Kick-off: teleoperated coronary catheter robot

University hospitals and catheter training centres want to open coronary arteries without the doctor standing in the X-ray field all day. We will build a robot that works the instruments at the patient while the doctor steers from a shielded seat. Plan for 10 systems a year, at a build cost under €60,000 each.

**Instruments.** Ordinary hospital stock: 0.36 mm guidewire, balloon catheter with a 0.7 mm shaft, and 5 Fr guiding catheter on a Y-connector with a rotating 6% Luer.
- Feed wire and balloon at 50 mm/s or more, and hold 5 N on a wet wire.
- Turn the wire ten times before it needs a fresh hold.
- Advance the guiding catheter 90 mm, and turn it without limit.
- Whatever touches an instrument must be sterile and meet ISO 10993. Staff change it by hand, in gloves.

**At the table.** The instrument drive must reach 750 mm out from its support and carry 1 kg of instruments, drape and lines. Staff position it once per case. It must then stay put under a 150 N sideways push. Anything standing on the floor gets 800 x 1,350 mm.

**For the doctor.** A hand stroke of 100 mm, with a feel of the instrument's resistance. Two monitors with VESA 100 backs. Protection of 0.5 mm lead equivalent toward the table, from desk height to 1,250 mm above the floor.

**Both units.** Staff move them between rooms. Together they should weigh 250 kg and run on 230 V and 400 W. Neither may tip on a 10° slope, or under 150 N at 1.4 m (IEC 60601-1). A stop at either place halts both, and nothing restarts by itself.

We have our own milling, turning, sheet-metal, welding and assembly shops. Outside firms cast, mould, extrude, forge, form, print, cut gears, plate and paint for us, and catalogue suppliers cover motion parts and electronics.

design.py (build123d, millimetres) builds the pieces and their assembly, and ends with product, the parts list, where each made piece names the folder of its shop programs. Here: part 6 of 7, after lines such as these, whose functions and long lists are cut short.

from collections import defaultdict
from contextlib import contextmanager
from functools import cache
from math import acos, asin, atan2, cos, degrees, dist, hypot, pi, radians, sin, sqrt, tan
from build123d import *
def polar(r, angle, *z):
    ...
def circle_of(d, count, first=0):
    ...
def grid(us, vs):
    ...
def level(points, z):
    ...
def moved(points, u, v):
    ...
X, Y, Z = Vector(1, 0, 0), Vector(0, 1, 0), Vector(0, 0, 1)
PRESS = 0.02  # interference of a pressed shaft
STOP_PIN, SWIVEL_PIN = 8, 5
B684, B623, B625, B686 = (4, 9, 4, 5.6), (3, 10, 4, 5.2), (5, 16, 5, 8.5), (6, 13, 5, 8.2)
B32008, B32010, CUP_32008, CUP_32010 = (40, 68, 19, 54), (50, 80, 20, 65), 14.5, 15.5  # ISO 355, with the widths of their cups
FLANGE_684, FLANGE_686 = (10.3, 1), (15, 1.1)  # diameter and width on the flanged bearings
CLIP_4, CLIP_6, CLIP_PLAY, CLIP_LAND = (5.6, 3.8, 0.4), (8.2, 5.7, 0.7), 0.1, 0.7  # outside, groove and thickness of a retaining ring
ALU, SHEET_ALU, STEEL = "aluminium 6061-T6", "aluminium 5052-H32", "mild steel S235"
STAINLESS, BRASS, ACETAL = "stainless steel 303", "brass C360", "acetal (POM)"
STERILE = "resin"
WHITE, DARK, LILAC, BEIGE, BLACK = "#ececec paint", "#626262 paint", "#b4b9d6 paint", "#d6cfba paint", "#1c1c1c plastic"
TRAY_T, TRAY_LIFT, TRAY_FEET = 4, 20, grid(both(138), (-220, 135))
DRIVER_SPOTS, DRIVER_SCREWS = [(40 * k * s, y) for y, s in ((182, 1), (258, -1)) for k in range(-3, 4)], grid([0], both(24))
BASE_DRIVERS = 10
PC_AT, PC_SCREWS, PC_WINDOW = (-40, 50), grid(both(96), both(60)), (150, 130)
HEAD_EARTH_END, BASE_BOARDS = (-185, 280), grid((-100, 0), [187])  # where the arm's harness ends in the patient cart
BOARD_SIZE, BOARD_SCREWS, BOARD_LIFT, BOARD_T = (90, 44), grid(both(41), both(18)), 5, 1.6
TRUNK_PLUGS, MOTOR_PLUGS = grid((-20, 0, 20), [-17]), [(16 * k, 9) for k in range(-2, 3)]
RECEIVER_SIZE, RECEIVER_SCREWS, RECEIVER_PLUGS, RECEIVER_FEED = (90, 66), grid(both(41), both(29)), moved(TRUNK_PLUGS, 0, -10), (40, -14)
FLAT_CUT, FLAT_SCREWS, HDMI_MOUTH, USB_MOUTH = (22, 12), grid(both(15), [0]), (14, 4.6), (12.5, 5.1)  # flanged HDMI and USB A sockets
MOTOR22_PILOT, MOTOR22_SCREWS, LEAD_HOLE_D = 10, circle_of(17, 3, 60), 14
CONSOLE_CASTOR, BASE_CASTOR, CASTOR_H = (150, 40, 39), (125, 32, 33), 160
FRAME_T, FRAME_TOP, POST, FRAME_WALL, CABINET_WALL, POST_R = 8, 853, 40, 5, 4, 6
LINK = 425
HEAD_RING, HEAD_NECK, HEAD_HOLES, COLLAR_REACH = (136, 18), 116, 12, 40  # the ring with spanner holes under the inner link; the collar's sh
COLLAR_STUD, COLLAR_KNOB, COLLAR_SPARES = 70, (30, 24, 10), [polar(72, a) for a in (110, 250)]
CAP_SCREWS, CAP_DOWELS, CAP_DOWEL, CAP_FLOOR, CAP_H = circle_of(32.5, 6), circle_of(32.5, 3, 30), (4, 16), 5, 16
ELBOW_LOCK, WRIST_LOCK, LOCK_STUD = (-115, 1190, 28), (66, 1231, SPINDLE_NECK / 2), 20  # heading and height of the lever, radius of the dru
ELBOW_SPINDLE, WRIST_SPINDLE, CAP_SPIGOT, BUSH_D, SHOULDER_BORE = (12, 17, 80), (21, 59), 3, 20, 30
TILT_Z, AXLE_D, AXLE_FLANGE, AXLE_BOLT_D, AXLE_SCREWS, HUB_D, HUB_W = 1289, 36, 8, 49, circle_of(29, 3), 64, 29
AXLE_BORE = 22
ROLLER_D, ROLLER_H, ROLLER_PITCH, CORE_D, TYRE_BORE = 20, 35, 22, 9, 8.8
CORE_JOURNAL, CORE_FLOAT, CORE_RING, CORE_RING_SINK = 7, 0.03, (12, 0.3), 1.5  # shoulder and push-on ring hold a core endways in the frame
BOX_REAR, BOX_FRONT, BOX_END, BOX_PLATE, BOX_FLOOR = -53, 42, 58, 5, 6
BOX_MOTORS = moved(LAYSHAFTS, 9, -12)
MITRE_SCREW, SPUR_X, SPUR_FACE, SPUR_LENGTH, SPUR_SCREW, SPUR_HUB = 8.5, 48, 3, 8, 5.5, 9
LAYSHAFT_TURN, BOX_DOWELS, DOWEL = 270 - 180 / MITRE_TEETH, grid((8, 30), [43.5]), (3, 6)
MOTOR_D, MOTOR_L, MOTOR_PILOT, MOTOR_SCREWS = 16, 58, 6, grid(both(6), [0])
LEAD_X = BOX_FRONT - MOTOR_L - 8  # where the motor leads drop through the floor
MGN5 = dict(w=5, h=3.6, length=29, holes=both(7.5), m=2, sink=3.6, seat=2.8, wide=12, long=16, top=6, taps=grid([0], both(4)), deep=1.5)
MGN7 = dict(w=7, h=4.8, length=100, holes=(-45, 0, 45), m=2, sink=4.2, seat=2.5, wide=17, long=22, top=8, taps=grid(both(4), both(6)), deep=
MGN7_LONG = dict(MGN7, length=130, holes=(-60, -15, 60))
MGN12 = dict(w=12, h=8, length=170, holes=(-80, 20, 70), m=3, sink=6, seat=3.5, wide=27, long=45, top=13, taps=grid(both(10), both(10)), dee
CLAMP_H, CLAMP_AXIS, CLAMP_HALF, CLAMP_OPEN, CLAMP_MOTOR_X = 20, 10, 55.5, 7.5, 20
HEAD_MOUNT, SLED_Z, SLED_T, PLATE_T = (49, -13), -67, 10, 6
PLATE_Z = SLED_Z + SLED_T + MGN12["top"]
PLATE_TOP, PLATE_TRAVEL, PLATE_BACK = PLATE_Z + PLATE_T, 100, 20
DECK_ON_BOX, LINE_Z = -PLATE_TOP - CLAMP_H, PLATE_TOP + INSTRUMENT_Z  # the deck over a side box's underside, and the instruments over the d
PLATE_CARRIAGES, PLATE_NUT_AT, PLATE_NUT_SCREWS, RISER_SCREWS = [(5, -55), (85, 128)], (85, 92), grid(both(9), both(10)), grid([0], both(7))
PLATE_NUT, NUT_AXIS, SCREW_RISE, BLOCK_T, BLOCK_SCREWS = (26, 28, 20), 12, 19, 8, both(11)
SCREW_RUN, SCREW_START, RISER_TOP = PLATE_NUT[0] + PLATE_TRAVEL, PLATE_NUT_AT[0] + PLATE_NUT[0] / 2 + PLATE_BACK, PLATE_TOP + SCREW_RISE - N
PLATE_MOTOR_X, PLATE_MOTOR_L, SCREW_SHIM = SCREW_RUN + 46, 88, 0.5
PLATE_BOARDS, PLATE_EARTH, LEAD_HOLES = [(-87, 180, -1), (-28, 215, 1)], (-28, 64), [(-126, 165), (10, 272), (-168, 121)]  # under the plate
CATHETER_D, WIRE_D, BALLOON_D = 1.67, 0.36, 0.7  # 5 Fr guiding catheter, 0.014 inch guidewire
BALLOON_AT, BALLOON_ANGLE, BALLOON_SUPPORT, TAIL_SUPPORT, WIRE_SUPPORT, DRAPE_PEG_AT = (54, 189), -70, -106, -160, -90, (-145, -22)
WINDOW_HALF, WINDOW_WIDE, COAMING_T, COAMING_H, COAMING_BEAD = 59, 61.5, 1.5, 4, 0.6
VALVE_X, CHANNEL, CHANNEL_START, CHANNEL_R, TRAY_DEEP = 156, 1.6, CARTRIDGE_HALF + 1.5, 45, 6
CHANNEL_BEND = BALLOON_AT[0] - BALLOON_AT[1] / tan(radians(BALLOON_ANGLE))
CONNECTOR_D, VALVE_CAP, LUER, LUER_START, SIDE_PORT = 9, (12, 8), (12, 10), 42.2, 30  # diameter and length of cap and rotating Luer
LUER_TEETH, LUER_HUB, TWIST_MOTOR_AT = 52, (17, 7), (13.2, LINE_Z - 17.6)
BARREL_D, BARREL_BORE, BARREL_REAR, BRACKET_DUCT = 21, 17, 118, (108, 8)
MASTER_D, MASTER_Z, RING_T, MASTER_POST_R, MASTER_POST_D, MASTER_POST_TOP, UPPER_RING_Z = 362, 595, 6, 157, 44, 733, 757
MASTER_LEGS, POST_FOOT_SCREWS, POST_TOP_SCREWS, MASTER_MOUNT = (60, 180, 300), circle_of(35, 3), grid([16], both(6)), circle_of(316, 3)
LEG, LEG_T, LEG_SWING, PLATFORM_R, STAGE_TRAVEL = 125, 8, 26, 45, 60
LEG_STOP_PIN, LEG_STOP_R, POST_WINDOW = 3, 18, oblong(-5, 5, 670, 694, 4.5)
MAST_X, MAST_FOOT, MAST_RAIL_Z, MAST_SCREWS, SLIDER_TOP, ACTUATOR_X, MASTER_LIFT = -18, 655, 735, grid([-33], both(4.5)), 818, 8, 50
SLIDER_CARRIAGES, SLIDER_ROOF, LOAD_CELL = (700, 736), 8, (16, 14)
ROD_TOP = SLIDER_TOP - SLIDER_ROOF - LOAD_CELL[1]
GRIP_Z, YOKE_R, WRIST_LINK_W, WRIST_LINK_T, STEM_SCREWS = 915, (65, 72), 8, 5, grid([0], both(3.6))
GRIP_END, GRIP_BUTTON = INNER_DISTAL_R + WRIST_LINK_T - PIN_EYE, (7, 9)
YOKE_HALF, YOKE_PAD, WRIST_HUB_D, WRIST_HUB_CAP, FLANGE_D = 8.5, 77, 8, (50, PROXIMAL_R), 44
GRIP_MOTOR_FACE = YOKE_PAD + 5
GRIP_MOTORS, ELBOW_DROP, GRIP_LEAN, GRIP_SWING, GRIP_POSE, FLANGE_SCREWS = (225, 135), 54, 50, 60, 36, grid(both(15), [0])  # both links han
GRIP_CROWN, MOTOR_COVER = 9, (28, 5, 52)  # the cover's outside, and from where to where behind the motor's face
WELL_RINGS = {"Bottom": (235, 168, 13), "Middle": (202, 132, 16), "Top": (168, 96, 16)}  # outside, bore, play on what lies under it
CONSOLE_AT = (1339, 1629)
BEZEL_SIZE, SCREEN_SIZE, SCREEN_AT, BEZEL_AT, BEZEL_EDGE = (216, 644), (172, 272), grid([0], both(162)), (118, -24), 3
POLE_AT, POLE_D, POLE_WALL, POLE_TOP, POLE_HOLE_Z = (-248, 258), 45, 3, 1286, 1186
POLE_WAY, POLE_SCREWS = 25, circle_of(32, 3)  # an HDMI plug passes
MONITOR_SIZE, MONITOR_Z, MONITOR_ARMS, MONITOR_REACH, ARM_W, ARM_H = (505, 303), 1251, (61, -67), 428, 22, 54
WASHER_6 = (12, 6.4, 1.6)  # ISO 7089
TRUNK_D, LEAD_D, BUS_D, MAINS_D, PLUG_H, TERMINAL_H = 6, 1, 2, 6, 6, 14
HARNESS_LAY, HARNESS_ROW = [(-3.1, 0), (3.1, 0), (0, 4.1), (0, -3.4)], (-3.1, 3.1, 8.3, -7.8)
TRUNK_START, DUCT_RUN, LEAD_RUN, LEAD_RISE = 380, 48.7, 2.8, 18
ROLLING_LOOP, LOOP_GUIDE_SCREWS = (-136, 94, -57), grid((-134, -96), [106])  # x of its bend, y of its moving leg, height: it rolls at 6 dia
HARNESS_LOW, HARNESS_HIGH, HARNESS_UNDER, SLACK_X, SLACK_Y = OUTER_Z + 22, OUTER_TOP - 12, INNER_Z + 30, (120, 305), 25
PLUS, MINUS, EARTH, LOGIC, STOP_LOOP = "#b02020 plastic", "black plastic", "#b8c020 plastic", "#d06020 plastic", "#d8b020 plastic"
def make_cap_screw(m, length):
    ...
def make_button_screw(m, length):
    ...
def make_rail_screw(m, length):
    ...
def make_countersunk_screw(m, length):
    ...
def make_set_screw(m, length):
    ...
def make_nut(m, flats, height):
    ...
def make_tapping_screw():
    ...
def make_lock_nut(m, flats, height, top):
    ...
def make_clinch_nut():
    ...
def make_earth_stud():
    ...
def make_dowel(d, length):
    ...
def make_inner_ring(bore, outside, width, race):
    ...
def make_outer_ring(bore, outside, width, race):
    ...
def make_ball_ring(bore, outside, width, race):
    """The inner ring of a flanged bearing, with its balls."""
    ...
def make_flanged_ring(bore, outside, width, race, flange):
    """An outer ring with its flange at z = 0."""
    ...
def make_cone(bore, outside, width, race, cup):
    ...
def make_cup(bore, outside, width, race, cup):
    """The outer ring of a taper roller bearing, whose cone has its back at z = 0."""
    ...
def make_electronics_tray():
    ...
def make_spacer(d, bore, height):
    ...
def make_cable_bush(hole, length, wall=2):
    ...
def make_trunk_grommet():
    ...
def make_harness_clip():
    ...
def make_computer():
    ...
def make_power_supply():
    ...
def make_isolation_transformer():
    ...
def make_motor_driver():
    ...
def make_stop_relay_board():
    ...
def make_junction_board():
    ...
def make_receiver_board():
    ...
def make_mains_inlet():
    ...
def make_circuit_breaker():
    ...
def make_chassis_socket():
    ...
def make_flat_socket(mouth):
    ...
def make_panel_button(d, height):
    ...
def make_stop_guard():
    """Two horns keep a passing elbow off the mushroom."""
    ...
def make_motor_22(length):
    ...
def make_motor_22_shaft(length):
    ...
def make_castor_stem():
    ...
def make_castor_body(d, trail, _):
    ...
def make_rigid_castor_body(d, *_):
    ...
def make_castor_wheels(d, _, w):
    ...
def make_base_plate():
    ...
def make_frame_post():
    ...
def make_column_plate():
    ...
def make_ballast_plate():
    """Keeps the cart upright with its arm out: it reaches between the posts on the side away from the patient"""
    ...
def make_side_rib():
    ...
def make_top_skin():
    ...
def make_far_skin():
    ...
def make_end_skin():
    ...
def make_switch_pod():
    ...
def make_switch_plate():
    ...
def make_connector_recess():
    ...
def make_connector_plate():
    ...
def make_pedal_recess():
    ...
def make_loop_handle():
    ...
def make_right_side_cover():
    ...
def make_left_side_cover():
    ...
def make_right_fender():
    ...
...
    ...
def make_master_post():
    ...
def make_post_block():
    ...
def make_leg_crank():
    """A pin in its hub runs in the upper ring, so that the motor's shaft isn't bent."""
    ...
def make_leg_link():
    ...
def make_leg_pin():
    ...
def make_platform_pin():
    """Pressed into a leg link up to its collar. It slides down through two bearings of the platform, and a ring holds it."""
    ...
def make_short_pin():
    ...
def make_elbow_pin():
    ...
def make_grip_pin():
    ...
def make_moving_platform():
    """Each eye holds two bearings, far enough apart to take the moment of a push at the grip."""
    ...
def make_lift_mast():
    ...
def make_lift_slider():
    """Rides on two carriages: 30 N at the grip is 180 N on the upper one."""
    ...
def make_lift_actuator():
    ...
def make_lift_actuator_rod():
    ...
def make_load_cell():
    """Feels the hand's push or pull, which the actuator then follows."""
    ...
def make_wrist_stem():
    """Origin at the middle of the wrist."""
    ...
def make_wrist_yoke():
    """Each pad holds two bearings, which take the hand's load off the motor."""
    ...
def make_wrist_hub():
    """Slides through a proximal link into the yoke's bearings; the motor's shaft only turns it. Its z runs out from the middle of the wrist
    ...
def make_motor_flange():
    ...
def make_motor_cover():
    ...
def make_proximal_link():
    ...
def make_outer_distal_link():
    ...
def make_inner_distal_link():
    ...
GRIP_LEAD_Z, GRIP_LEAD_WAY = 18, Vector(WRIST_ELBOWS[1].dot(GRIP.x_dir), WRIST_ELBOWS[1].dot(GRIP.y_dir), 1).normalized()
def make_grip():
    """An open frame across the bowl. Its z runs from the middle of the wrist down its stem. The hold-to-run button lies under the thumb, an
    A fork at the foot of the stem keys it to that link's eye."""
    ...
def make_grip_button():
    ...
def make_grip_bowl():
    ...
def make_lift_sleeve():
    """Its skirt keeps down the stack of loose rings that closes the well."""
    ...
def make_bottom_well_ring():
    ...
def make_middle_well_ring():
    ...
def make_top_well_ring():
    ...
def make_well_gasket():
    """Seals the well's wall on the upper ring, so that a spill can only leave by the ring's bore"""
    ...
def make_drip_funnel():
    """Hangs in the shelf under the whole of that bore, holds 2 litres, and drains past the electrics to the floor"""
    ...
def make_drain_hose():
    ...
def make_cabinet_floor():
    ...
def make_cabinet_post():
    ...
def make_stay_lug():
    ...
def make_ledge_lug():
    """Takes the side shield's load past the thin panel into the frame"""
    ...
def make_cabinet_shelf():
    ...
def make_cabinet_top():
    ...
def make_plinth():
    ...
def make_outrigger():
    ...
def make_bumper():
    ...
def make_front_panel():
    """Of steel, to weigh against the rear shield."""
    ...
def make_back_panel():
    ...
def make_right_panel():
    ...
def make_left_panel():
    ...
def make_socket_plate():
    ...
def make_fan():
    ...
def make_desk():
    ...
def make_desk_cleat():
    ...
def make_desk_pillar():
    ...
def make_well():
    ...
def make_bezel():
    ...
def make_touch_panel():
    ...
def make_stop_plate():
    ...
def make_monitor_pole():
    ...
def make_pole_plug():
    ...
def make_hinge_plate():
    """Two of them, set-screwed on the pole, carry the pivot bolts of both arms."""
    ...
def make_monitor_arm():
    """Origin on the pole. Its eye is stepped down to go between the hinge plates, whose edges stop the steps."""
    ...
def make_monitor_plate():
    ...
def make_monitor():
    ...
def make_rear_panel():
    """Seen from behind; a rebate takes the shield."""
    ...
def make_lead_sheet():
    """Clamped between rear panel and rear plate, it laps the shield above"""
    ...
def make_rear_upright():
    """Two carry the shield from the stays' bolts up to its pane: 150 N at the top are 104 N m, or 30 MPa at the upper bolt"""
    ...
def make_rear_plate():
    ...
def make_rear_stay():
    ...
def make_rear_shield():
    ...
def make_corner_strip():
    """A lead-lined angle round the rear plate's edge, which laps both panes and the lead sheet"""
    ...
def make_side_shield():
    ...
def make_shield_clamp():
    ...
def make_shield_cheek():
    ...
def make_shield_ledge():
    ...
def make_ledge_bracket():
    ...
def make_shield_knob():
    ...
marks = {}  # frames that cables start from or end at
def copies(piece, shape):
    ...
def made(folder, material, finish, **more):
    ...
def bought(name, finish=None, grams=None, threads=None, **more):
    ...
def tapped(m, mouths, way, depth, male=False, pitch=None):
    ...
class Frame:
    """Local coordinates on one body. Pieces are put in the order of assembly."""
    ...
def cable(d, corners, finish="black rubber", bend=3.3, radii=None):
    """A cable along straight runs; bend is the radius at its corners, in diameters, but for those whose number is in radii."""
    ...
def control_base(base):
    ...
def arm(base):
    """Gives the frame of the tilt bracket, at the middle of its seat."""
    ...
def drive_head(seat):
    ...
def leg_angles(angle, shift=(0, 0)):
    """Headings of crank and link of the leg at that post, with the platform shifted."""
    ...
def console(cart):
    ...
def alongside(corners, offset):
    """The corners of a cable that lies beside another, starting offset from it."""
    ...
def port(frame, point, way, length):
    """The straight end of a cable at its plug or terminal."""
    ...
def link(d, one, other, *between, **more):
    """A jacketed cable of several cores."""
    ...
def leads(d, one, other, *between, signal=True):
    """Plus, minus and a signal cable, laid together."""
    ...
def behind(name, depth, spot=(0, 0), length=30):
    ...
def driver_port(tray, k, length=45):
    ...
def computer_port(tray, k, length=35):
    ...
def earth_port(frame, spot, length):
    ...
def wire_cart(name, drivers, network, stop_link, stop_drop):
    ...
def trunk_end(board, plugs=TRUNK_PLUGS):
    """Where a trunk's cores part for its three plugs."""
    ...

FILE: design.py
def wire_arm(base, tray, relay):
    """Two trunks, the plate motor's cable and an earth wire, from the head through the hollow joints to the control base."""
    head, plate, tilt, wrist, outer, inner = (marks[name] for name in ("head", "plate", "tilt", "wrist", "outer", "inner"))
    low, high, under, (near, far), (bend, leg, middle) = HARNESS_LOW, HARNESS_HIGH, HARNESS_UNDER, SLACK_X, ROLLING_LOOP
    slack = outer.run((LINK, 0, low), (far + 35, 0, low), (far - 35, -SLACK_Y, low), (near, -SLACK_Y, low), (near, SLACK_Y, low), (far, SLACK_Y, low), (far, SLACK_Y, high),
                      (near + 70, SLACK_Y, high), (near, 0, high), (0, 0, high))
    route = (tilt.run((0, DUCT_RUN, 0)) + wrist.run((0, 0, TILT_Z))
             + slack + inner.run((LINK, 0, under), (0, 0, under)) + base.run((0, 0, FRAME_TOP - 150), (0, 0, TRUNK_START)))
    levels = [middle + u for u in HARNESS_ROW]

    def down_the_arm(k, d, start, end, **more):
        """From the moving plate round the rolling loop, and down the spout."""
        (u, w), z = HARNESS_LAY[k], levels[k]
        loop = plate.run((bend, leg, z), (bend, SPOUT_Y, z)) + head.run((HEAD_MOUNT[0] + HARNESS_ROW[k], SPOUT_Y, z))
        cable(d, start + loop + alongside(route, Vector(tilt.way((u, 0, w)))) + end, bend=3.05, radii=dict.fromkeys((len(start), len(start) + 1), (leg - SPOUT_Y) / 2 - 0.5), **more)

    for k, (board, foot, (x, _, s), drivers) in enumerate(zip(marks["junctions"], marks["base junctions"], PLATE_BOARDS, (range(5), range(5, 9)))):
        end = trunk_end(foot, RECEIVER_PLUGS)[0][1]
        down_the_arm(k, TRUNK_D, trunk_end(board) + plate.run((x + s * TRUNK_PLUGS[1][1], leg, levels[k])), base.run((end.X, end.Y, TRUNK_START), end))
        for frame, plugs in ((board, TRUNK_PLUGS), (foot, RECEIVER_PLUGS)):
            for u, v in plugs[::2]:
                cable(TRUNK_D / 2, trunk_end(frame, plugs) + frame.run((u, v, PLUG_H + TRUNK_D / 4)))
        leads(LEAD_D, relay("logic", 110), port(foot, (*RECEIVER_FEED, PLUG_H), Z, 170), signal=False)
        for spot, driver in zip(MOTOR_PLUGS, drivers):
            leads(LEAD_D, port(foot, (*spot, PLUG_H), Z, 130), driver_port(tray, driver, 55))
    (x, y), axis, lane = LEAD_HOLES[2], PLATE_TOP + SCREW_RISE, PLATE_BOARDS[0][0] + 30
    down_the_arm(2, 4, behind("plate motor", PLATE_MOTOR_L)[:1] + plate.run((x, PLATE_NUT_AT[1], axis), (x, y, axis), *level([(x, y), (lane, y), (lane, leg)], levels[2])),
                 driver_port(tray, BASE_DRIVERS - 1, 70)[::-1])
    down_the_arm(3, 3, port(marks["head earth"], (-5.6, 0, 1.6), -X, 14) + plate.run((LOOP_GUIDE_SCREWS[1][0] + 14, leg, levels[3])),
                 base.run((-110, 150, TRUNK_START)) + earth_port(marks["base frame earth"], HEAD_EARTH_END, 190)[::-1], finish=EARTH)


def wire_head():
    """Each module's leads run under its rear rail beam and down through the plate to its junction board."""
    plate, back, floor = marks["plate"], LEAD_X - BOX_FRONT, PLATE_TOP + LEAD_RUN
    for name, board, hole in zip(("wire", "balloon"), marks["junctions"], LEAD_HOLES):
        module = marks[name]
        drops = [(behind(f"{name} clamp motor", MOTOR_L, length=10), CLAMP_MOTOR_X - 7)]
        for (side, x), job in grid((("right", -LEAD_X), ("left", LEAD_X)), ("feed", "lift")):
            if motor := marks.get(f"{name} {side} {job} motor"):
                drops.append((motor.run((0, 0, -MOTOR_L), (0, 0, back), (0, LEAD_RUN - CLAMP_H - BOX_MOTORS[0][1], back)), x))
        if name == "balloon":  # its board also takes the catheter's twist motor
            (u, v), past = BRACKET_DUCT, SCREW_START + 2 * BLOCK_T
            way = plate.run((BARREL_REAR + 8.5, v, TWIST_MOTOR_AT[1] - 15), (u, v, 3), (u, v, floor), (past, 70, floor), (past, 114, floor), (95, 114, floor))
            drops.append((behind("catheter twist motor", MOTOR_L, (-3, 0), 9) + way, WINDOW_HALF))
        for k, (drop, x) in enumerate(drops):
            lane, out, (u, v) = -12.6 + 2.2 * k, -62 - 2.4 * k, moved(circle_of(9, 5), *hole)[k]
            onward = module.run((out, PLATE_NUT_AT[1] + 25, LEAD_RUN)) * (name == "wire") + plate.run((u, v, PLATE_TOP + 7), (u, v, PLATE_Z - LEAD_RISE))
            plug = board.run((*MOTOR_PLUGS[k], PLUG_H), (*MOTOR_PLUGS[k], LEAD_RISE - BOARD_LIFT - BOARD_T))
            leads(LEAD_D, drop, plug, *module.run((x, lane, LEAD_RUN), (out, lane, LEAD_RUN)), *onward)
    luer = VALVE_X + LUER_START + LUER[1]
    cable(CATHETER_D, plate.run((luer, 0, LINE_Z), (luer + 25, 0, LINE_Z)), finish="#3a9ad0 plastic")
    cable(WIRE_D, plate.run((WIRE_SUPPORT - 25, 0, LINE_Z), (luer, 0, LINE_Z)), finish="steel")
    cable(BALLOON_D, plate.run(*level([by_balloon(TAIL_SUPPORT - 5), (CHANNEL_BEND, 0), (luer, 0)], LINE_Z)), finish="#e08a30 plastic", bend=CHANNEL_R / BALLOON_D)


def wire_console(cart):
    tray, relay = wire_cart("console", 6, "console socket 5", "console socket 6", 260)
    master, lift, under = marks["master"], marks["master lift"], MASTER_Z - 110

    def drip_loop(x, y):
        """Down into the funnel, where what runs along a lead drips off, then over the lower ring and through the shelf's window."""
        low, high = MASTER_Z - 22, MASTER_Z + 25
        return master.run((x, y, low), (95, y, low), (120, y, high), (235, y, high), (235, y, under))

    def down_the_sleeve(angle):
        return lift.run(polar(48, angle, SLIDER_TOP + 6), polar(19.5, angle, SLIDER_TOP + 6), polar(19.5, angle, MAST_FOOT - 20)) + drip_loop(*polar(60, angle))

    for k in range(3):
        leads(LEAD_D, behind(f"leg motor {k + 1}", 76, length=150), driver_port(tray, k, 110))
    leads(LEAD_D, port(marks["platform"], (ACTUATOR_X + 8, 0, MAST_FOOT + 12), X, 15), driver_port(tray, 3, 110), *drip_loop(40, 0))
    cell = port(lift, (ACTUATOR_X, LOAD_CELL[0] / 2, ROD_TOP + LOAD_CELL[1] / 2), Y, 9)
    leads(LEAD_D, cell, port(tray, (*DRIVER_SPOTS[3], 20), Z, 110), *lift.run((ACTUATOR_X, 17, MAST_FOOT - 20)), *drip_loop(20, 17))
    for k, angle in enumerate(GRIP_MOTORS):
        way = lift.run(polar(140, angle, GRIP_Z - 26), polar(84, angle, GRIP_Z - 32))
        leads(LEAD_D, behind(f"grip motor {k + 1}", 50, length=8), driver_port(tray, 4 + k, 110), *way, *down_the_sleeve(angle))
    turn, angle = Vector(0, 0, GRIP_LEAD_Z), GRIP_MOTORS[1]
    way = (marks["distal"].run(polar(39, DISTAL_ARC - 22, 0), polar(43, DISTAL_ARC / 2, 0), polar(39, 28, 6), polar(47, 20, 7))
           + marks["proximal"].run(polar(57, 80, 9), polar(61, 62, 5), polar(61, 42, 5), polar(60, 24, 5))
           + lift.run(polar(68, angle - 3, GRIP_Z - 23.5), polar(90, angle - 3, GRIP_Z - 23.5), polar(84, angle - 12, GRIP_Z - 36)))
    leads(LEAD_D, marks["grip"].run((0, 0, GRIP_BUTTON[1] - GRIP_CROWN), turn, turn + GRIP_LEAD_WAY * 14), port(tray, (*DRIVER_SPOTS[5], 20), Z, 110), *way, *down_the_sleeve(angle - 12), signal=False)
    for pole, finish in enumerate((PLUS, MINUS)):
        pin = lambda k: 2.5 * (k + 3 * pole - 2.5)
        link(LEAD_D, behind("fan", 25, (42 + 4 * pole, 56)), relay("panels", 110, pin(2)), finish=finish)
        for k, (u, v) in enumerate(moved(SCREEN_AT, 20, 15 + 4 * pole)):
            link(BUS_D, behind("bezel", 12, (u, v)), relay("panels", 150, pin(k)), *cart.run((180, v, under)), finish=finish)
    for k, (u, v) in enumerate(SCREEN_AT):
        link(5, behind("bezel", 12, (u + 20, v - 15)), computer_port(tray, 3 - k, 90), *cart.run((180, v - 15, under)))
        link(5, behind(f"console socket {k + 3}", 26, length=45), port(tray, (PC_AT[0] - 85, PC_AT[1] - 60 + 25 * k, 65), Z, 50))
    for k, s in enumerate((1, -1)):
        bar, pole, z = marks[f"monitor arm {k + 1}"], marks["pole"], POLE_HOLE_Z
        route = bar.run((MONITOR_REACH - 90, -ARM_W / 2 - 6, -45 * s), (MONITOR_REACH - 90, 18, -45 * s), (MONITOR_REACH - 160, 18, 0), (120, 18, 0), (70, 22, (z - MONITOR_Z) * s), (25, 46, (z - MONITOR_Z) * s))
        for side, end in ((2, behind(f"console socket {k + 1}", 26, length=60)), (-2, relay("monitors", 180, 2.5 * s))):
            cable(3.5, alongside(route, Z * side) + pole.run((-42, 2 * s, z + side), (side, 2 * s, z + side), (side, 2 * s, under)) + cart.run((10 * k, -180, under)) * (side > 0) + end[::-1])


def lay_out():
    base, cart = Frame(), Frame(Pos(*CONSOLE_AT, 0))
    control_base(base)
    drive_head(arm(base))
    console(cart)
    wire_arm(base, *wire_cart("base", BASE_DRIVERS, "base Network socket", "base Stop link socket", 40))
    wire_head()
    wire_console(cart)


def locks(angle):
    return {f"{name} lock": angle for name in ("shoulder", "elbow", "swivel", "tilt")}


def clamps(gap):
    return {f"{name} clamp": gap for name in ("wire", "balloon")}


def rollers(name, feed, rub=None):
    """Feeds an instrument by so many mm, and rolls it by rubbing the two rows against each other."""
    turn = round(degrees(2 * feed / ROLLER_D))
    return {f"{name} left feed": turn, f"{name} right feed": -turn, **({} if rub is None else {f"{name} left twist": rub, f"{name} right twist": -rub})}


def handle(push, lift, roll):
    legs = {f"master leg {k + 1}": round((leg_angles(a, (-push, 0))[0] - leg_angles(a)[0] + 180) % 360 - 180, 1) for k, a in enumerate(MASTER_LEGS)}
    rings = {f"{name.lower()} well ring": round(-push * play / STAGE_TRAVEL, 1) for name, (*_, play) in WELL_RINGS.items()}
    return {**legs, **rings, "master lift": lift, "master wrist 1": roll, "master wrist 2": roll}


if __name__ == "__main__":
    lay_out()
    assembly = Compound(children=[
        *copies("Nut M4", make_nut(4, 7, 3.2)),  # Nut M4
        *copies("Tapping screw", make_tapping_screw()),  # Tapping screw
        *copies("Lock nut M6", make_lock_nut(6, 10, 5.2, 7)),  # Lock nut M6
        *copies("Washer M6", make_spacer(*WASHER_6)),  # Washer M6
        *copies("Lock nut M12", make_lock_nut(12, 18, 10.8, 14.4)),  # Lock nut M12
        *copies("Clinch nut", make_clinch_nut()),  # Clinch nut
        *copies("Earth stud", make_earth_stud()),  # Earth stud
        *copies("Stop pin", make_dowel(STOP_PIN, 24)),  # Stop pin
        *copies("Swivel stop pin", make_dowel(SWIVEL_PIN, 16)),  # Swivel stop pin
        *copies("Leg stop pin", make_dowel(LEG_STOP_PIN, 16)),  # Leg stop pin
        *copies("Box dowel", make_dowel(*DOWEL)),  # Box dowel
        *copies("Cap dowel", make_dowel(*CAP_DOWEL)),  # Cap dowel
        *copies("Retaining ring 4", make_spacer(*CLIP_4)),  # Retaining ring 4
        *copies("Retaining ring 6", make_spacer(*CLIP_6)),  # Retaining ring 6
        *copies("Bearing F684 inner ring", make_ball_ring(*B684)),  # Bearing F684 inner ring
        *copies("Bearing F686 inner ring", make_ball_ring(*B686)),  # Bearing F686 inner ring
        *copies("Bearing 623 inner ring", make_inner_ring(*B623)),  # Bearing 623 inner ring
        *copies("Bearing 625 inner ring", make_inner_ring(*B625)),  # Bearing 625 inner ring
        *copies("Bearing 32008 inner ring", make_cone(*B32008, CUP_32008)),  # Bearing 32008 inner ring
        *copies("Bearing 32010 inner ring", make_cone(*B32010, CUP_32010)),  # Bearing 32010 inner ring
        *copies("Bearing F684 outer ring", make_flanged_ring(*B684, FLANGE_684)),  # Bearing F684 outer ring
        *copies("Bearing F686 outer ring", make_flanged_ring(*B686, FLANGE_686)),  # Bearing F686 outer ring
        *copies("Bearing 623 outer ring", make_outer_ring(*B623)),  # Bearing 623 outer ring
        *copies("Bearing 625 outer ring", make_outer_ring(*B625)),  # Bearing 625 outer ring
        *copies("Bearing 32008 outer ring", make_cup(*B32008, CUP_32008)),  # Bearing 32008 outer ring
        *copies("Bearing 32010 outer ring", make_cup(*B32010, CUP_32010)),  # Bearing 32010 outer ring
        *copies("Electronics tray", make_electronics_tray()),  # Electronics tray
        *copies("Tray spacer", make_spacer(12, 6.4, TRAY_LIFT)),  # Tray spacer
        *copies("Board spacer", make_spacer(6, 3.2, BOARD_LIFT)),  # Board spacer
        *copies("Earth tag", make_spacer(9, 4.3, 1)),  # Earth tag
        *copies("Trunk bush", make_cable_bush(BUSH_D, PLATE_T)),  # Trunk bush
        *copies("Axle bush", make_cable_bush(AXLE_BORE, 3, 1)),  # Axle bush
        *copies("Lead bush", make_cable_bush(LEAD_HOLE_D, 6)),  # Lead bush
        *copies("Pole bush", make_cable_bush(POLE_WAY, 8)),  # Pole bush
        *copies("Trunk grommet", make_trunk_grommet()),  # Trunk grommet
        *copies("Harness clip", make_harness_clip()),  # Harness clip
        *copies("Computer", make_computer()),  # Computer

        *copies("Power supply", make_power_supply()),  # Power supply
        *copies("Isolation transformer", make_isolation_transformer()),  # Isolation transformer
        *copies("Motor driver", make_motor_driver()),  # Motor driver
        *copies("Stop relay board", make_stop_relay_board()),  # Stop relay board
        *copies("Junction board", make_junction_board()),  # Junction board
        *copies("Receiver board", make_receiver_board()),  # Receiver board
        *copies("Mains inlet", make_mains_inlet()),  # Mains inlet
        *copies("Circuit breaker", make_circuit_breaker()),  # Circuit breaker
        *copies("Network socket", make_chassis_socket()),  # Network socket
        *copies("Stop link socket", make_chassis_socket()),  # Stop link socket
        *copies("Video socket", make_flat_socket(HDMI_MOUTH)),  # Video socket
        *copies("USB socket", make_flat_socket(USB_MOUTH)),  # USB socket
        *copies("Stop button", make_panel_button(40, 26)),  # Stop button
        *copies("Start button", make_panel_button(19, 8)),  # Start button
        *copies("Stop guard", make_stop_guard()),  # Stop guard
        *copies("Button nut", make_nut(22, 27, 5)),  # Button nut
        *copies("Plate motor", make_motor_22(PLATE_MOTOR_L)),  # Plate motor
        *copies("Leg motor", make_motor_22(76)),  # Leg motor
        *copies("Grip motor", make_motor_22(50)),  # Grip motor
        *copies("Plate motor shaft", make_motor_22_shaft(14)),  # Plate motor shaft
        *copies("Leg motor shaft", make_motor_22_shaft(14)),  # Leg motor shaft
        *copies("Grip motor shaft", make_motor_22_shaft(GRIP_MOTOR_FACE - WRIST_HUB_CAP[0])),  # Grip motor shaft
        *copies("Castor stem", make_castor_stem()),  # Castor stem
        *copies("Castor body", make_castor_body(*CONSOLE_CASTOR)),  # Castor body
        *copies("Base castor stem", make_castor_stem()),  # Base castor stem
        *copies("Base castor body", make_castor_body(*BASE_CASTOR)),  # Base castor body
        *copies("Base wheels", make_castor_wheels(*BASE_CASTOR)),  # Base wheels
        *copies("Console wheels", make_castor_wheels(*CONSOLE_CASTOR)),  # Console wheels
        *copies("Rigid castor body", make_rigid_castor_body(*BASE_CASTOR)),  # Rigid castor body
        *copies("Rigid castor wheels", make_castor_wheels(*BASE_CASTOR)),  # Rigid castor wheels
        *copies("Base plate", make_base_plate()),  # Base plate
        *copies("Frame post", make_frame_post()),  # Frame post
        *copies("Column plate", make_column_plate()),  # Column plate
        *copies("Ballast plate", make_ballast_plate()),  # Ballast plate
        *copies("Side rib", make_side_rib()),  # Side rib
        *copies("Top skin", make_top_skin()),  # Top skin
        *copies("Far skin", make_far_skin()),  # Far skin
        *copies("End skin", make_end_skin()),  # End skin
        *copies("Switch pod", make_switch_pod()),  # Switch pod
        *copies("Switch plate", make_switch_plate()),  # Switch plate
        *copies("Connector recess", make_connector_recess()),  # Connector recess
        *copies("Connector plate", make_connector_plate()),  # Connector plate
        *copies("Pedal recess", make_pedal_recess()),  # Pedal recess
        *copies("Loop handle", make_loop_handle()),  # Loop handle
        *copies("Right side cover", make_right_side_cover()),  # Right side cover
        *copies("Left side cover", make_left_side_cover()),  # Left side cover
        *copies("Right fender", make_right_fender()),  # Right fender
        *copies("Left fender", make_left_fender()),  # Left fender
        *copies("Cover post", make_cover_post()),  # Cover post
        *copies("Cover lug", make_cover_lug()),  # Cover lug
        *copies("Cover stud", make_cover_stud()),  # Cover stud
        *copies("Floor lock", make_floor_lock()),  # Floor lock
        *copies("Floor lock foot", make_floor_lock_foot()),  # Floor lock foot
        *copies("Floor lock pad", make_floor_lock_pad()),  # Floor lock pad
        *copies("Shoulder spindle", make_shoulder_spindle()),  # Shoulder spindle
        *copies("Shoulder nut", make_shoulder_nut()),  # Shoulder nut
        *copies("Column drum", make_column_drum()),  # Column drum
        *copies("Column head", make_column_head()),  # Column head
        *copies("Column collar", make_column_collar()),  # Column collar
        *copies("Column trim", make_column_trim()),  # Column trim
        *copies("Index plunger", make_index_plunger()),  # Index plunger
        *copies("Collar lever", make_clamp_lever(COLLAR_STUD, COLLAR_REACH)),  # Collar lever
        *copies("Collar knob", make_collar_knob()),  # Collar knob
        *copies("Clamp lever", make_clamp_lever(LOCK_STUD)),  # Clamp lever
        *copies("Tilt lever", make_clamp_lever(25, 80, 27)),  # Tilt lever
        *copies("Disc spring", make_disc_spring()),  # Disc spring
        *copies("Inner link", make_inner_link()),  # Inner link
        *copies("Inner link lid", make_inner_link_lid()),  # Inner link lid
        *copies("Outer link lid", make_outer_link_lid()),  # Outer link lid
        *copies("Elbow hatch", make_elbow_hatch()),  # Elbow hatch
        *copies("Elbow spindle", make_elbow_spindle()),  # Elbow spindle
        *copies("Wrist spindle", make_wrist_spindle()),  # Wrist spindle
        *copies("Spindle cap", make_spindle_cap()),  # Spindle cap
        *copies("Bell mouth", make_bell_mouth()),  # Bell mouth
        *copies("Lock shoe", make_lock_shoe()),  # Lock shoe
        *copies("Elbow band", make_elbow_band()),  # Elbow band
        *copies("Wrist band", make_wrist_band()),  # Wrist band
        *copies("Outer link", make_outer_link()),  # Outer link
        *copies("Outer link top", make_outer_link_top()),  # Outer link top
        *copies("Wrist ring", make_wrist_ring()),  # Wrist ring
        *copies("Wrist post", make_wrist_post()),  # Wrist post
        *copies("Wrist lid", make_wrist_lid()),  # Wrist lid
        *copies("Tilt axle", make_tilt_axle()),  # Tilt axle
        *copies("Axle washer", make_axle_washer()),  # Axle washer
        *copies("Tilt bracket", make_tilt_bracket()),  # Tilt bracket
        *copies("Cable duct", make_cable_duct()),  # Cable duct
        *copies("Gear housing", make_gear_housing()),  # Gear housing
        *copies("Box floor", make_box_floor()),  # Box floor
        *copies("End plate", make_end_plate()),  # End plate
        *copies("Motor plate", make_motor_plate()),  # Motor plate
        *copies("Gear cover", make_gear_cover()),  # Gear cover
        *copies("Feed motor", make_gear_motor()),  # Feed motor
        *copies("Screw motor", make_gear_motor()),  # Screw motor
        *copies("Feed motor shaft", make_gear_motor_shaft()),  # Feed motor shaft
        *copies("Screw motor shaft", make_gear_motor_shaft()),  # Screw motor shaft
        *copies("Motor gear", make_motor_gear()),  # Motor gear
        *copies("Layshaft gear", make_layshaft_gear()),  # Layshaft gear
        *copies("Mitre gear", make_mitre_gear()),  # Mitre gear
        *copies("Layshaft", make_layshaft()),  # Layshaft
        *copies("Roller shaft", make_roller_shaft()),  # Roller shaft
        *copies("Roller core", make_roller_core()),  # Roller core
        *copies("Roller tyre", make_roller_tyre()),  # Roller tyre
        *copies("Roller ring", make_spacer(CORE_RING[0], CORE_JOURNAL - 2 * PRESS, CORE_RING[1])),  # Roller ring
        *copies("Cartridge frame", make_cartridge_frame()),  # Cartridge frame
        *copies("Cartridge holder", make_cartridge_holder()),  # Cartridge holder
        *copies("Lift bar", make_lift_bar()),  # Lift bar
        *copies("Fixed bar", make_fixed_bar()),  # Fixed bar
        *copies("Guide post", make_guide_post()),  # Guide post
        *copies("Lift rail", make_rail(MGN5)),  # Lift rail
        *copies("Clamp rail", make_rail(MGN7)),  # Clamp rail
        *copies("Mast rail", make_rail(MGN7_LONG)),  # Mast rail
        *copies("Plate rail", make_rail(MGN12)),  # Plate rail
        *copies("Lift carriage", make_carriage(MGN5)),  # Lift carriage
        *copies("Clamp carriage", make_carriage(MGN7)),  # Clamp carriage
        *copies("Mast carriage", make_carriage(MGN7_LONG)),  # Mast carriage
        *copies("Plate carriage", make_carriage(MGN12)),  # Plate carriage
        *copies("Lift screw", make_lift_screw()),  # Lift screw
        *copies("Lift nut", make_lift_nut()),  # Lift nut
        *copies("Clamp screw", make_clamp_screw()),  # Clamp screw
        *copies("Clamp nut", make_clamp_nut()),  # Clamp nut
        *copies("Rail beam", make_rail_beam()),  # Rail beam
        *copies("Clamp end plate", make_clamp_end_plate()),  # Clamp end plate
        *copies("Pulley", make_pulley()),  # Pulley
        *copies("Belt", make_belt()),  # Belt
        *copies("Wire hood", make_wire_hood()),  # Wire hood
        *copies("Balloon hood", make_balloon_hood()),  # Balloon hood
        *copies("Splash guard", make_splash_guard()),  # Splash guard
        *copies("Head deck", make_head_deck()),  # Head deck
        *copies("Head pan", make_head_pan()),  # Head pan
        *copies("Loop guide", make_loop_guide()),  # Loop guide
        *copies("Deck pillar", make_deck_pillar()),  # Deck pillar
        *copies("Plate post", make_plate_post()),  # Plate post
        *copies("Plate riser", make_plate_riser()),  # Plate riser
        *copies("Sled", make_sled()),  # Sled
        *copies("Bearing block", make_bearing_block()),  # Bearing block
        *copies("Motor block", make_motor_block()),  # Motor block
        *copies("Plate screw", make_plate_screw()),  # Plate screw
        *copies("Plate nut", make_plate_nut()),  # Plate nut
        *copies("Shaft coupling", make_shaft_coupling()),  # Shaft coupling
        *copies("Shim ring", make_spacer(15.9, 13, SCREW_SHIM)),  # Shim ring
        *copies("Moving plate", make_moving_plate()),  # Moving plate
        *copies("Module coaming", make_module_coaming()),  # Module coaming
        *copies("Rail housing", make_rail_housing()),  # Rail housing
        *copies("Rear housing", make_rear_housing()),  # Rear housing
        *copies("Side housing", make_side_housing()),  # Side housing
        *copies("Connector bracket", make_connector_bracket()),  # Connector bracket
        *copies("Barrel plug", make_barrel_plug()),  # Barrel plug
        *copies("Catheter support", make_catheter_support()),  # Catheter support
        *copies("Drape peg", make_drape_peg()),  # Drape peg
        *copies("Tail support", make_tail_support()),  # Tail support
        *copies("Connector holder", make_connector_holder()),  # Connector holder
        *copies("Connector jaw", make_connector_jaw()),  # Connector jaw
        *copies("Thumb screw", make_thumb_screw()),  # Thumb screw
        *copies("Guide lid", make_guide_lid()),  # Guide lid
        *copies("Y connector", make_y_connector()),  # Y connector
        *copies("Rotating Luer", make_rotating_luer()),  # Rotating Luer
        *copies("Luer gear", make_luer_gear()),  # Luer gear
        *copies("Lower ring", make_lower_ring()),  # Lower ring
        *copies("Upper ring", make_upper_ring()),  # Upper ring
        *copies("Master post", make_master_post()),  # Master post
        *copies("Post block", make_post_block()),  # Post block
        *copies("Leg crank", make_leg_crank()),  # Leg crank
        *copies("Leg link", make_leg_link()),  # Leg link
        *copies("Leg pin", make_leg_pin()),  # Leg pin
        *copies("Platform pin", make_platform_pin()),  # Platform pin
        *copies("Short pin", make_short_pin()),  # Short pin
        *copies("Elbow pin", make_elbow_pin()),  # Elbow pin
        *copies("Grip pin", make_grip_pin()),  # Grip pin
        *copies("Moving platform", make_moving_platform()),  # Moving platform
        *copies("Lift mast", make_lift_mast()),  # Lift mast
        *copies("Lift slider", make_lift_slider()),  # Lift slider
        *copies("Lift actuator", make_lift_actuator()),  # Lift actuator
        *copies("Lift actuator rod", make_lift_actuator_rod()),  # Lift actuator rod
        *copies("Load cell", make_load_cell()),  # Load cell
        *copies("Wrist stem", make_wrist_stem()),  # Wrist stem
        *copies("Wrist yoke", make_wrist_yoke()),  # Wrist yoke
        *copies("Motor flange", make_motor_flange()),  # Motor flange
        *copies("Wrist hub", make_wrist_hub()),  # Wrist hub
        *copies("Proximal link", make_proximal_link()),  # Proximal link
        *copies("Outer distal link", make_outer_distal_link()),  # Outer distal link
        *copies("Inner distal link", make_inner_distal_link()),  # Inner distal link
        *copies("Grip", make_grip()),  # Grip
        *copies("Grip button", make_grip_button()),  # Grip button
        *copies("Grip bowl", make_grip_bowl()),  # Grip bowl
        *copies("Motor cover", make_motor_cover()),  # Motor cover
        *copies("Lift sleeve", make_lift_sleeve()),  # Lift sleeve
        *copies("Bottom well ring", make_bottom_well_ring()),  # Bottom well ring
        *copies("Middle well ring", make_middle_well_ring()),  # Middle well ring
        *copies("Top well ring", make_top_well_ring()),  # Top well ring
        *copies("Well gasket", make_well_gasket()),  # Well gasket
        *copies("Drip funnel", make_drip_funnel()),  # Drip funnel
        *copies("Drain hose", make_drain_hose()),  # Drain hose
        *copies("Cabinet floor", make_cabinet_floor()),  # Cabinet floor
        *copies("Cabinet post", make_cabinet_post()),  # Cabinet post
        *copies("Stay lug", make_stay_lug()),  # Stay lug
        *copies("Ledge lug", make_ledge_lug()),  # Ledge lug
        *copies("Cabinet shelf", make_cabinet_shelf()),  # Cabinet shelf
        *copies("Cabinet top", make_cabinet_top()),  # Cabinet top
        *copies("Plinth", make_plinth()),  # Plinth
        *copies("Outrigger", make_outrigger()),  # Outrigger
        *copies("Bumper", make_bumper()),  # Bumper
        *copies("Front panel", make_front_panel()),  # Front panel
        *copies("Back panel", make_back_panel()),  # Back panel
        *copies("Right panel", make_right_panel()),  # Right panel
        *copies("Left panel", make_left_panel()),  # Left panel
        *copies("Socket plate", make_socket_plate()),  # Socket plate
        *copies("Fan", make_fan()),  # Fan
        *copies("Desk", make_desk()),  # Desk
        *copies("Desk cleat", make_desk_cleat()),  # Desk cleat
        *copies("Desk pillar", make_desk_pillar()),  # Desk pillar
        *copies("Well", make_well()),  # Well
        *copies("Bezel", make_bezel()),  # Bezel
        *copies("Touch panel", make_touch_panel()),  # Touch panel
        *copies("Stop plate", make_stop_plate()),  # Stop plate
        *copies("Monitor pole", make_monitor_pole()),  # Monitor pole
        *copies("Pole plug", make_pole_plug()),  # Pole plug
        *copies("Monitor arm", make_monitor_arm()),  # Monitor arm
        *copies("Hinge plate", make_hinge_plate()),  # Hinge plate
        *copies("Friction washer", make_spacer(18, *WASHER_6[1:])),  # Friction washer
        *copies("Monitor plate", make_monitor_plate()),  # Monitor plate
        *copies("Monitor", make_monitor()),  # Monitor
        *copies("Rear panel", make_rear_panel()),  # Rear panel
        *copies("Rear plate", make_rear_plate()),  # Rear plate
        *copies("Rear upright", make_rear_upright()),  # Rear upright
        *copies("Rear stay", make_rear_stay()),  # Rear stay
        *copies("Rear shield", make_rear_shield()),  # Rear shield
        *copies("Side shield", make_side_shield()),  # Side shield
        *copies("Lead sheet", make_lead_sheet()),  # Lead sheet
        *copies("Corner strip", make_corner_strip()),  # Corner strip
        *copies("Shield clamp", make_shield_clamp()),  # Shield clamp
        *copies("Shield cheek", make_shield_cheek()),  # Shield cheek
        *copies("Shield ledge", make_shield_ledge()),  # Shield ledge
        *copies("Ledge bracket", make_ledge_bracket()),  # Ledge bracket
        *copies("Shield knob", make_shield_knob()),  # Shield knob
        *copies("Button screw M3x6", make_button_screw(3, 6)),  # Button screw M3x6
        *copies("Button screw M3x8", make_button_screw(3, 8)),  # Button screw M3x8
        *copies("Button screw M3x12", make_button_screw(3, 12)),  # Button screw M3x12
        *copies("Button screw M4x6", make_button_screw(4, 6)),  # Button screw M4x6
        *copies("Button screw M4x8", make_button_screw(4, 8)),  # Button screw M4x8
        *copies("Button screw M4x10", make_button_screw(4, 10)),  # Button screw M4x10
        *copies("Button screw M6x20", make_button_screw(6, 20)),  # Button screw M6x20
        *copies("Button screw M6x30", make_button_screw(6, 30)),  # Button screw M6x30
        *copies("Cap screw M2x4", make_cap_screw(2, 4)),  # Cap screw M2x4
        *copies("Cap screw M2x6", make_cap_screw(2, 6)),  # Cap screw M2x6
        *copies("Cap screw M2x8", make_cap_screw(2, 8)),  # Cap screw M2x8
        *copies("Cap screw M2x16", make_cap_screw(2, 16)),  # Cap screw M2x16
        *copies("Cap screw M3x8", make_cap_screw(3, 8)),  # Cap screw M3x8
        *copies("Cap screw M3x10", make_cap_screw(3, 10)),  # Cap screw M3x10
        *copies("Cap screw M3x12", make_cap_screw(3, 12)),  # Cap screw M3x12
        *copies("Cap screw M3x25", make_cap_screw(3, 25)),  # Cap screw M3x25
        *copies("Cap screw M3x30", make_cap_screw(3, 30)),  # Cap screw M3x30
        *copies("Cap screw M4x10", make_cap_screw(4, 10)),  # Cap screw M4x10
        *copies("Cap screw M4x12", make_cap_screw(4, 12)),  # Cap screw M4x12
        *copies("Cap screw M4x16", make_cap_screw(4, 16)),  # Cap screw M4x16
        *copies("Cap screw M4x40", make_cap_screw(4, 40)),  # Cap screw M4x40
        *copies("Cap screw M4x65", make_cap_screw(4, 65)),  # Cap screw M4x65
        *copies("Cap screw M5x10", make_cap_screw(5, 10)),  # Cap screw M5x10
        *copies("Cap screw M5x16", make_cap_screw(5, 16)),  # Cap screw M5x16
        *copies("Cap screw M5x20", make_cap_screw(5, 20)),  # Cap screw M5x20
        *copies("Cap screw M5x25", make_cap_screw(5, 25)),  # Cap screw M5x25
        *copies("Cap screw M5x35", make_cap_screw(5, 35)),  # Cap screw M5x35
        *copies("Cap screw M5x50", make_cap_screw(5, 50)),  # Cap screw M5x50
        *copies("Cap screw M6x16", make_cap_screw(6, 16)),  # Cap screw M6x16
        *copies("Cap screw M6x20", make_cap_screw(6, 20)),  # Cap screw M6x20
        *copies("Cap screw M6x30", make_cap_screw(6, 30)),  # Cap screw M6x30
        *copies("Cap screw M6x35", make_cap_screw(6, 35)),  # Cap screw M6x35
        *copies("Cap screw M6x40", make_cap_screw(6, 40)),  # Cap screw M6x40
        *copies("Cap screw M6x50", make_cap_screw(6, 50)),  # Cap screw M6x50
        *copies("Cap screw M6x75", make_cap_screw(6, 75)),  # Cap screw M6x75
        *copies("Cap screw M8x12", make_cap_screw(8, 12)),  # Cap screw M8x12
        *copies("Cap screw M8x16", make_cap_screw(8, 16)),  # Cap screw M8x16
        *copies("Cap screw M8x55", make_cap_screw(8, 55)),  # Cap screw M8x55
        *copies("Countersunk screw M3x8", make_countersunk_screw(3, 8)),  # Countersunk screw M3x8
        *copies("Countersunk screw M3x12", make_countersunk_screw(3, 12)),  # Countersunk screw M3x12
        *copies("Countersunk screw M3x35", make_countersunk_screw(3, 35)),  # Countersunk screw M3x35
        *copies("Countersunk screw M4x12", make_countersunk_screw(4, 12)),  # Countersunk screw M4x12
        *copies("Countersunk screw M4x25", make_countersunk_screw(4, 25)),  # Countersunk screw M4x25
        *copies("Countersunk screw M5x16", make_countersunk_screw(5, 16)),  # Countersunk screw M5x16
        *copies("Countersunk screw M6x20", make_countersunk_screw(6, 20)),  # Countersunk screw M6x20
        *copies("Countersunk screw M6x30", make_countersunk_screw(6, 30)),  # Countersunk screw M6x30
        *copies("Rail screw M2x6", make_rail_screw(2, 6)),  # Rail screw M2x6
        *copies("Set screw M2x2", make_set_screw(2, 2)),  # Set screw M2x2
        *copies("Set screw M2x3", make_set_screw(2, 3)),  # Set screw M2x3
        *copies("Set screw M3x4", make_set_screw(3, 4)),  # Set screw M3x4
        *copies("Set screw M3x5", make_set_screw(3, 5)),  # Set screw M3x5
        *copies("Set screw M6x8", make_set_screw(6, 8)),  # Set screw M6x8
    ])

    product = {
        "name": "Teleoperated coronary catheter robot",
        "yearly": 10,
        "pieces": {
            "Nut M4": bought("ISO4032 M4"),
            "Tapping screw": bought("TAPPING 2.9x9.5"),
            "Lock nut M6": bought("ISO7040 M6"),
            "Washer M6": bought("ISO7089 M6"),
            "Lock nut M12": bought("ISO7040 M12"),
            "Clinch nut": bought("CLINCH M3"),
            "Earth stud": bought("STUD M4x10"),
            "Stop pin": bought("hardened dowel pin 8 x 24, to ISO 8734", "steel", material="bearing steel 100Cr6"),
            "Swivel stop pin": bought("hardened dowel pin 5 x 16, to ISO 8734", "steel", material="bearing steel 100Cr6"),
            "Leg stop pin": bought("hardened dowel pin 3 x 16, to ISO 8734", "steel", material="bearing steel 100Cr6"),
            "Box dowel": bought("ISO2338 3x6"),
            "Cap dowel": bought("hardened dowel pin 4 x 16, to ISO 8734", "steel", material="bearing steel 100Cr6"),
            "Retaining ring 4": bought("lugless circlip 4 x 0.4 for a shaft groove to DIN 471", "blackened steel", material="spring steel", flexible=True),
            "Retaining ring 6": bought("lugless circlip 6 x 0.7 for a shaft groove to DIN 471", "blackened steel", material="spring steel", flexible=True),
            "Bearing F684 inner ring": bought("flanged ball bearing F684, 4 x 9 x 4, radial play MC4", "steel", 0.35),
            "Bearing F686 inner ring": bought("flanged ball bearing F686, 6 x 13 x 5, radial play MC4", "steel", 1),
            "Bearing 623 inner ring": bought("BEARING 623"),
            "Bearing 625 inner ring": bought("BEARING 625"),
            "Bearing 32008 inner ring": bought("taper roller bearing 32008 X, 40 x 68 x 19", "steel", 170),
            "Bearing 32010 inner ring": bought("taper roller bearing 32010 X, 50 x 80 x 20", "steel", 230),
            "Bearing F684 outer ring": bought("flanged ball bearing F684, 4 x 9 x 4, radial play MC4", "steel", 0.75),
            "Bearing F686 outer ring": bought("flanged ball bearing F686, 6 x 13 x 5, radial play MC4", "steel", 2.1),
            "Bearing 623 outer ring": bought("BEARING 623"),
            "Bearing 625 outer ring": bought("BEARING 625"),
            "Bearing 32008 outer ring": bought("taper roller bearing 32008 X, 40 x 68 x 19", "steel", 100),
            "Bearing 32010 outer ring": bought("taper roller bearing 32010 X, 50 x 80 x 20", "steel", 140),
            "Electronics tray": made("electronics_tray", SHEET_ALU, "aluminium"),
            "Tray spacer": bought("spacer sleeve 12 x 6.4 x 20", "aluminium", material=ALU),
            "Board spacer": bought("spacer sleeve 6 x 3.2 x 5", "white plastic", material="PA6"),
            "Earth tag": bought("toothed ring terminal M4, protective earth", "brass", material="brass C260"),
            "Trunk bush": bought("split nylon cable bush for a 20 mm hole, 6 long", BLACK, material="PA6"),
            "Axle bush": bought("thin-walled split nylon cable bush for a 22 mm hole, 3 long", BLACK, material="PA6"),
            "Lead bush": bought("split nylon cable bush for a 14 mm hole, 6 long", BLACK, material="PA6"),
            "Pole bush": bought("split nylon cable bush for a 25 mm hole, 8 long", BLACK, material="PA6"),
            "Trunk grommet": bought("split strain-relief grommet for a 30 mm hole and a bundle of 12 mm", "black rubber", material="rubber"),
            "Harness clip": bought("rubber-lined nylon P-clip for a bundle of 12 mm, M4", BLACK, material="PA6"),
            "Computer": bought("fanless box PC, 24 V 40 W, with two CAN ports and Ethernet", "#30343a paint", 2400),
            "Power supply": bought("enclosed medical power supply, 230 V to 24 V 12.5 A 300 W", "aluminium", 1000),
            "Isolation transformer": bought("potted toroidal isolation transformer, 230 V 400 VA, with thermal cut-out", BLACK, 3400, material=STEEL),
            "Motor driver": bought("CANopen positioning controller for DC motor and encoder, 24 V 2 A, with separate logic supply, halt input, digital and analogue inputs", "#30343a plastic", 30),
            "Stop relay board": made("stop_relay_board", "FR4", "green plastic"),
            "Junction board": made("junction_board", "FR4", "green plastic"),
            "Receiver board": made("receiver_board", "FR4", "green plastic"),
            "Mains inlet": bought("IEC 60320 C14 power entry module, 230 V 4 A, with switch, two T2.5 A fuses and filter", "#45474c plastic", 190),
            "Circuit breaker": bought("two-pole panel circuit breaker, 230 V 4 A", "#b9b4ac plastic", 110),
            "Network socket": bought("D-size chassis socket, RJ45", BLACK, 14),
            "Stop link socket": bought("D-size chassis socket, 10 poles, 24 V 2 A", BLACK, 14),
            "Video socket": bought("flanged panel socket, HDMI", BLACK, 14),
            "USB socket": bought("flanged panel socket, USB A", BLACK, 14),
            "Stop button": bought("emergency stop button 22 mm, four contacts, 24 V 2 A", "#7a1c18 plastic", 30, tapped(22, [(0, 0, 0)], -Z, 14, True, 1)),
            "Start button": bought("momentary push button 22 mm, one changeover contact, 24 V 2 A", BLACK, 20, tapped(22, [(0, 0, 0)], -Z, 14, True, 1)),
            "Stop guard": bought("guard collar 56 mm for a 22 mm mounting hole", BLACK, material="PA6"),
            "Button nut": bought("ring nut M22 x 1", BLACK, 2, tapped(22, [(0, 0, 0)], Z, 5, pitch=1), material="PA6"),
            "Plate motor": bought("DC gear motor 22 mm, 24 V 14 W, planetary 4.4:1, with encoder and power-off brake", "steel", 130, tapped(2, level(MOTOR22_SCREWS, 0), -Z, 5)),
            "Leg motor": bought("DC gear motor 22 mm, 24 V 14 W, planetary 44:1, with encoder", "steel", 120, tapped(2, level(MOTOR22_SCREWS, 0), -Z, 5)),
            "Grip motor": bought("DC motor 22 mm, 24 V 24 W, 15.3 mN m, with absolute encoder", WHITE, 75, tapped(2, level(MOTOR22_SCREWS, 0), -Z, 5), material=STEEL),
            "Plate motor shaft": bought("DC gear motor 22 mm, 24 V 14 W, planetary 4.4:1, with encoder and power-off brake", "steel", 2.5),
            "Leg motor shaft": bought("DC gear motor 22 mm, 24 V 14 W, planetary 44:1, with encoder", "steel", 2.5),
            "Grip motor shaft": bought("DC motor 22 mm, 24 V 24 W, 15.3 mN m, with absolute encoder", "steel", 3),
            "Castor stem": bought("twin-wheel swivel castor 150 with M12 stem, brake and direction lock, 120 kg", "steel", 130, tapped(12, [(0, 0, CASTOR_H)], Z, 24, True)),
            "Castor body": bought("twin-wheel swivel castor 150 with M12 stem, brake and direction lock, 120 kg", "#c3c8de plastic", 420, material="PA6"),
            "Base castor stem": bought("twin-wheel swivel castor 125 with M12 stem, 160 high, 125 kg", "steel", 130, tapped(12, [(0, 0, CASTOR_H)], Z, 24, True)),
            "Base castor body": bought("twin-wheel swivel castor 125 with M12 stem, 160 high, 125 kg", "#55565c plastic", 350, material="PA6"),
            "Base wheels": bought("twin-wheel swivel castor 125 with M12 stem, 160 high, 125 kg", "#55565c plastic", 500, material="PA6"),
            "Console wheels": bought("twin-wheel swivel castor 150 with M12 stem, brake and direction lock, 120 kg", "#8f93a6 plastic", 750, material="PA6"),
            "Rigid castor body": bought("twin-wheel rigid castor 125 with 80 x 80 plate, holes 60 x 60, 160 high, 125 kg", "#c3c8de plastic", 480, material="PA6"),
            "Rigid castor wheels": bought("twin-wheel rigid castor 125 with 80 x 80 plate, holes 60 x 60, 160 high, 125 kg", "#c3c8de plastic", 500, material="PA6"),
            "Base plate": made("base_plate", STEEL, DARK),
            "Frame post": made("frame_post", STEEL, DARK),
            "Column plate": made("column_plate", STEEL, DARK),
            "Ballast plate": made("ballast_plate", STEEL, DARK),
            "Side rib": made("side_rib", ALU, "aluminium"),
            "Top skin": made("top_skin", SHEET_ALU, WHITE),
            "Far skin": made("far_skin", SHEET_ALU, WHITE),
            "End skin": made("end_skin", SHEET_ALU, WHITE),
            "Switch pod": made("switch_pod", "PA12", WHITE),
            "Switch plate": made("switch_plate", SHEET_ALU, "#9a9088 paint"),
            "Connector recess": made("connector_recess", "PA12", WHITE),
            "Connector plate": made("connector_plate", SHEET_ALU, "#625c57 paint"),
            "Pedal recess": made("pedal_recess", "PA12", WHITE),
            "Loop handle": made("loop_handle", ALU, "#dcdcdc paint"),
            "Right side cover": made("right_side_cover", "ABS", "#dedede paint"),
            "Left side cover": made("left_side_cover", "ABS", "#dedede paint"),
            "Right fender": made("right_fender", "PA12", WHITE),
            "Left fender": made("left_fender", "PA12", WHITE),
            "Cover post": made("cover_post", "PA12", "white plastic"),
            "Cover lug": made("cover_lug", "PA12", "white plastic"),
            "Cover stud": bought("split snap-in panel stud for a 12 mm hole, with a thread-forming 6 mm shank", "zinc steel", 8, tapped(6, [(0, 0, 0)], Z, 16, True, -1), material="spring steel"),
            "Floor lock": bought("pedal floor lock with rubber pad, 163 high when latched", BLACK, 800, material=STEEL),
            "Floor lock foot": bought("pedal floor lock with rubber pad, 163 high when latched", BLACK, 430, material=STEEL),
            "Floor lock pad": bought("pedal floor lock with rubber pad, 163 high when latched", "black rubber", 20, material="rubber"),
            "Shoulder spindle": made("shoulder_spindle", "steel C45", "steel"),
            "Shoulder nut": bought("self-locking shaft nut GUK10, M50 x 1.5", "steel", 160, tapped(50, [(0, 0, 0)], Z, 14, pitch=1.5)),
            "Column drum": made("column_drum", ALU, DARK),
            "Column head": made("column_head", ALU, "#4a4a4a paint"),
            "Column collar": made("column_collar", ALU, DARK),
            "Column trim": made("column_trim", "ABS", "white plastic"),
            "Index plunger": bought("long index plunger M12 with rest position, hardened 6 mm pin", "#e6dfd6 plastic", 70, tapped(12, [(0, 0, 0)], -Z, 36, True), material=STEEL),
            "Collar lever": bought("adjustable clamp lever M8 x 70, 40 long", BLACK, 88, tapped(8, [(0, 0, 0)], -Z, COLLAR_STUD, True), material="zinc"),
            "Collar knob": bought("round knob 30 x 24, blind M8 thread", BEIGE, 25, tapped(8, [(0, 0, 0)], -Z, COLLAR_KNOB[2])),
            "Clamp lever": bought("adjustable clamp lever M8 x 20, 65 long", "#77736f paint", 80, tapped(8, [(0, 0, 0)], -Z, LOCK_STUD, True), material="zinc"),
            "Tilt lever": bought("adjustable clamp lever M8 x 25, 80 long", BLACK, 100, tapped(8, [(0, 0, 0)], -Z, 25, True), material="zinc"),
            "Disc spring": bought("disc spring 18 x 6.2 x 0.8, 1.3 high when free, 780 N", "blackened steel", 1.4, material="spring steel", flexible=True),
            "Inner link": made("inner_link", ALU, DARK),
            "Inner link lid": made("inner_link_lid", SHEET_ALU, "#7c7c7c paint"),
            "Outer link lid": made("outer_link_lid", SHEET_ALU, "#7c7c7c paint"),
            "Elbow hatch": made("elbow_hatch", SHEET_ALU, DARK),
            "Elbow spindle": made("elbow_spindle", "steel C45", "steel"),
            "Wrist spindle": made("wrist_spindle", "steel C45", "steel"),
            "Spindle cap": made("spindle_cap", "steel C45", "steel"),

            "Bell mouth": made("bell_mouth", ACETAL, BLACK),
            "Lock shoe": made("lock_shoe", "alloy steel 42CrMo4", "steel"),
            "Elbow band": made("elbow_band", BRASS, "brass"),
            "Wrist band": made("wrist_band", BRASS, "brass"),
            "Outer link": made("outer_link", ALU, DARK),
            "Outer link top": made("outer_link_top", ALU, DARK),
            "Wrist ring": made("wrist_ring", ALU, "aluminium"),
            "Wrist post": made("wrist_post", ALU, DARK),
            "Wrist lid": made("wrist_lid", SHEET_ALU, "#4a4a4a paint"),
            "Tilt axle": made("tilt_axle", "steel C45", "steel"),
            "Axle washer": made("axle_washer", "stainless steel 304", "steel"),
            "Tilt bracket": made("tilt_bracket", ALU, "#4a4a4a paint"),
            "Cable duct": made("cable_duct", "PA12", "#4a4a4a paint"),
            "Gear housing": made("gear_housing", ALU, "aluminium"),
            "Box floor": made("box_floor", ALU, "aluminium"),
            "End plate": made("end_plate", ALU, "aluminium"),
            "Motor plate": made("motor_plate", ALU, "aluminium"),
            "Gear cover": made("gear_cover", ALU, "aluminium"),
            "Feed motor": bought("DC gear motor 16 mm, 24 V 3 W, planetary 84:1, with encoder", "steel", 52, tapped(2, level(MOTOR_SCREWS, 0), -Z, 4.5)),
            "Screw motor": bought("DC gear motor 16 mm, 24 V 3 W, planetary 19:1, with encoder", "steel", 48, tapped(2, level(MOTOR_SCREWS, 0), -Z, 4.5)),
            "Feed motor shaft": bought("DC gear motor 16 mm, 24 V 3 W, planetary 84:1, with encoder", "steel", 1.2),
            "Screw motor shaft": bought("DC gear motor 16 mm, 24 V 3 W, planetary 19:1, with encoder", "steel", 1.2),
            "Motor gear": made("motor_gear", BRASS, "brass"),
            "Layshaft gear": made("layshaft_gear", STAINLESS, "steel"),
            "Mitre gear": bought("mitre gear, module 0.5, 20 teeth, bore 4, shouldered hub", "steel", 2, tapped(2, [(4, 0, MITRE_SCREW)], -X, 2), material="steel C45"),
            "Layshaft": made("layshaft", STAINLESS, "steel"),
            "Roller shaft": made("roller_shaft", STAINLESS, "steel"),
            "Roller core": made("roller_core", ACETAL, BLACK),
            "Roller tyre": made("roller_tyre", "TPU", "#6e1a16 plastic"),
            "Roller ring": bought("toothed push-on retaining ring for a 7 mm shaft", "steel", 0.2, material="stainless spring steel 301", flexible=True),
            "Cartridge frame": made("cartridge_frame", STERILE, "#55524d plastic"),
            "Cartridge holder": made("cartridge_holder", STERILE, "#b4b9d6 plastic"),
            "Lift bar": made("lift_bar", ALU, "aluminium"),
            "Fixed bar": made("fixed_bar", "PA12", "#b4b9d6 plastic"),
            "Guide post": made("guide_post", ALU, "aluminium"),
            "Lift rail": bought("linear guide MGN5, 29 long", "steel", 5),
            "Clamp rail": bought("linear guide MGN7, 100 long", "steel", 22),
            "Mast rail": bought("linear guide MGN7, 130 long", "steel", 29),
            "Plate rail": bought("linear guide MGN12, 170 long", "steel", 110),
            "Lift carriage": bought("linear guide MGN5, 29 long", "steel", 4, tapped(2, level(MGN5["taps"], MGN5["top"]), -Z, MGN5["deep"])),
            "Clamp carriage": bought("linear guide MGN7, 100 long", "steel", 10, tapped(2, level(MGN7["taps"], MGN7["top"]), -Z, MGN7["deep"])),
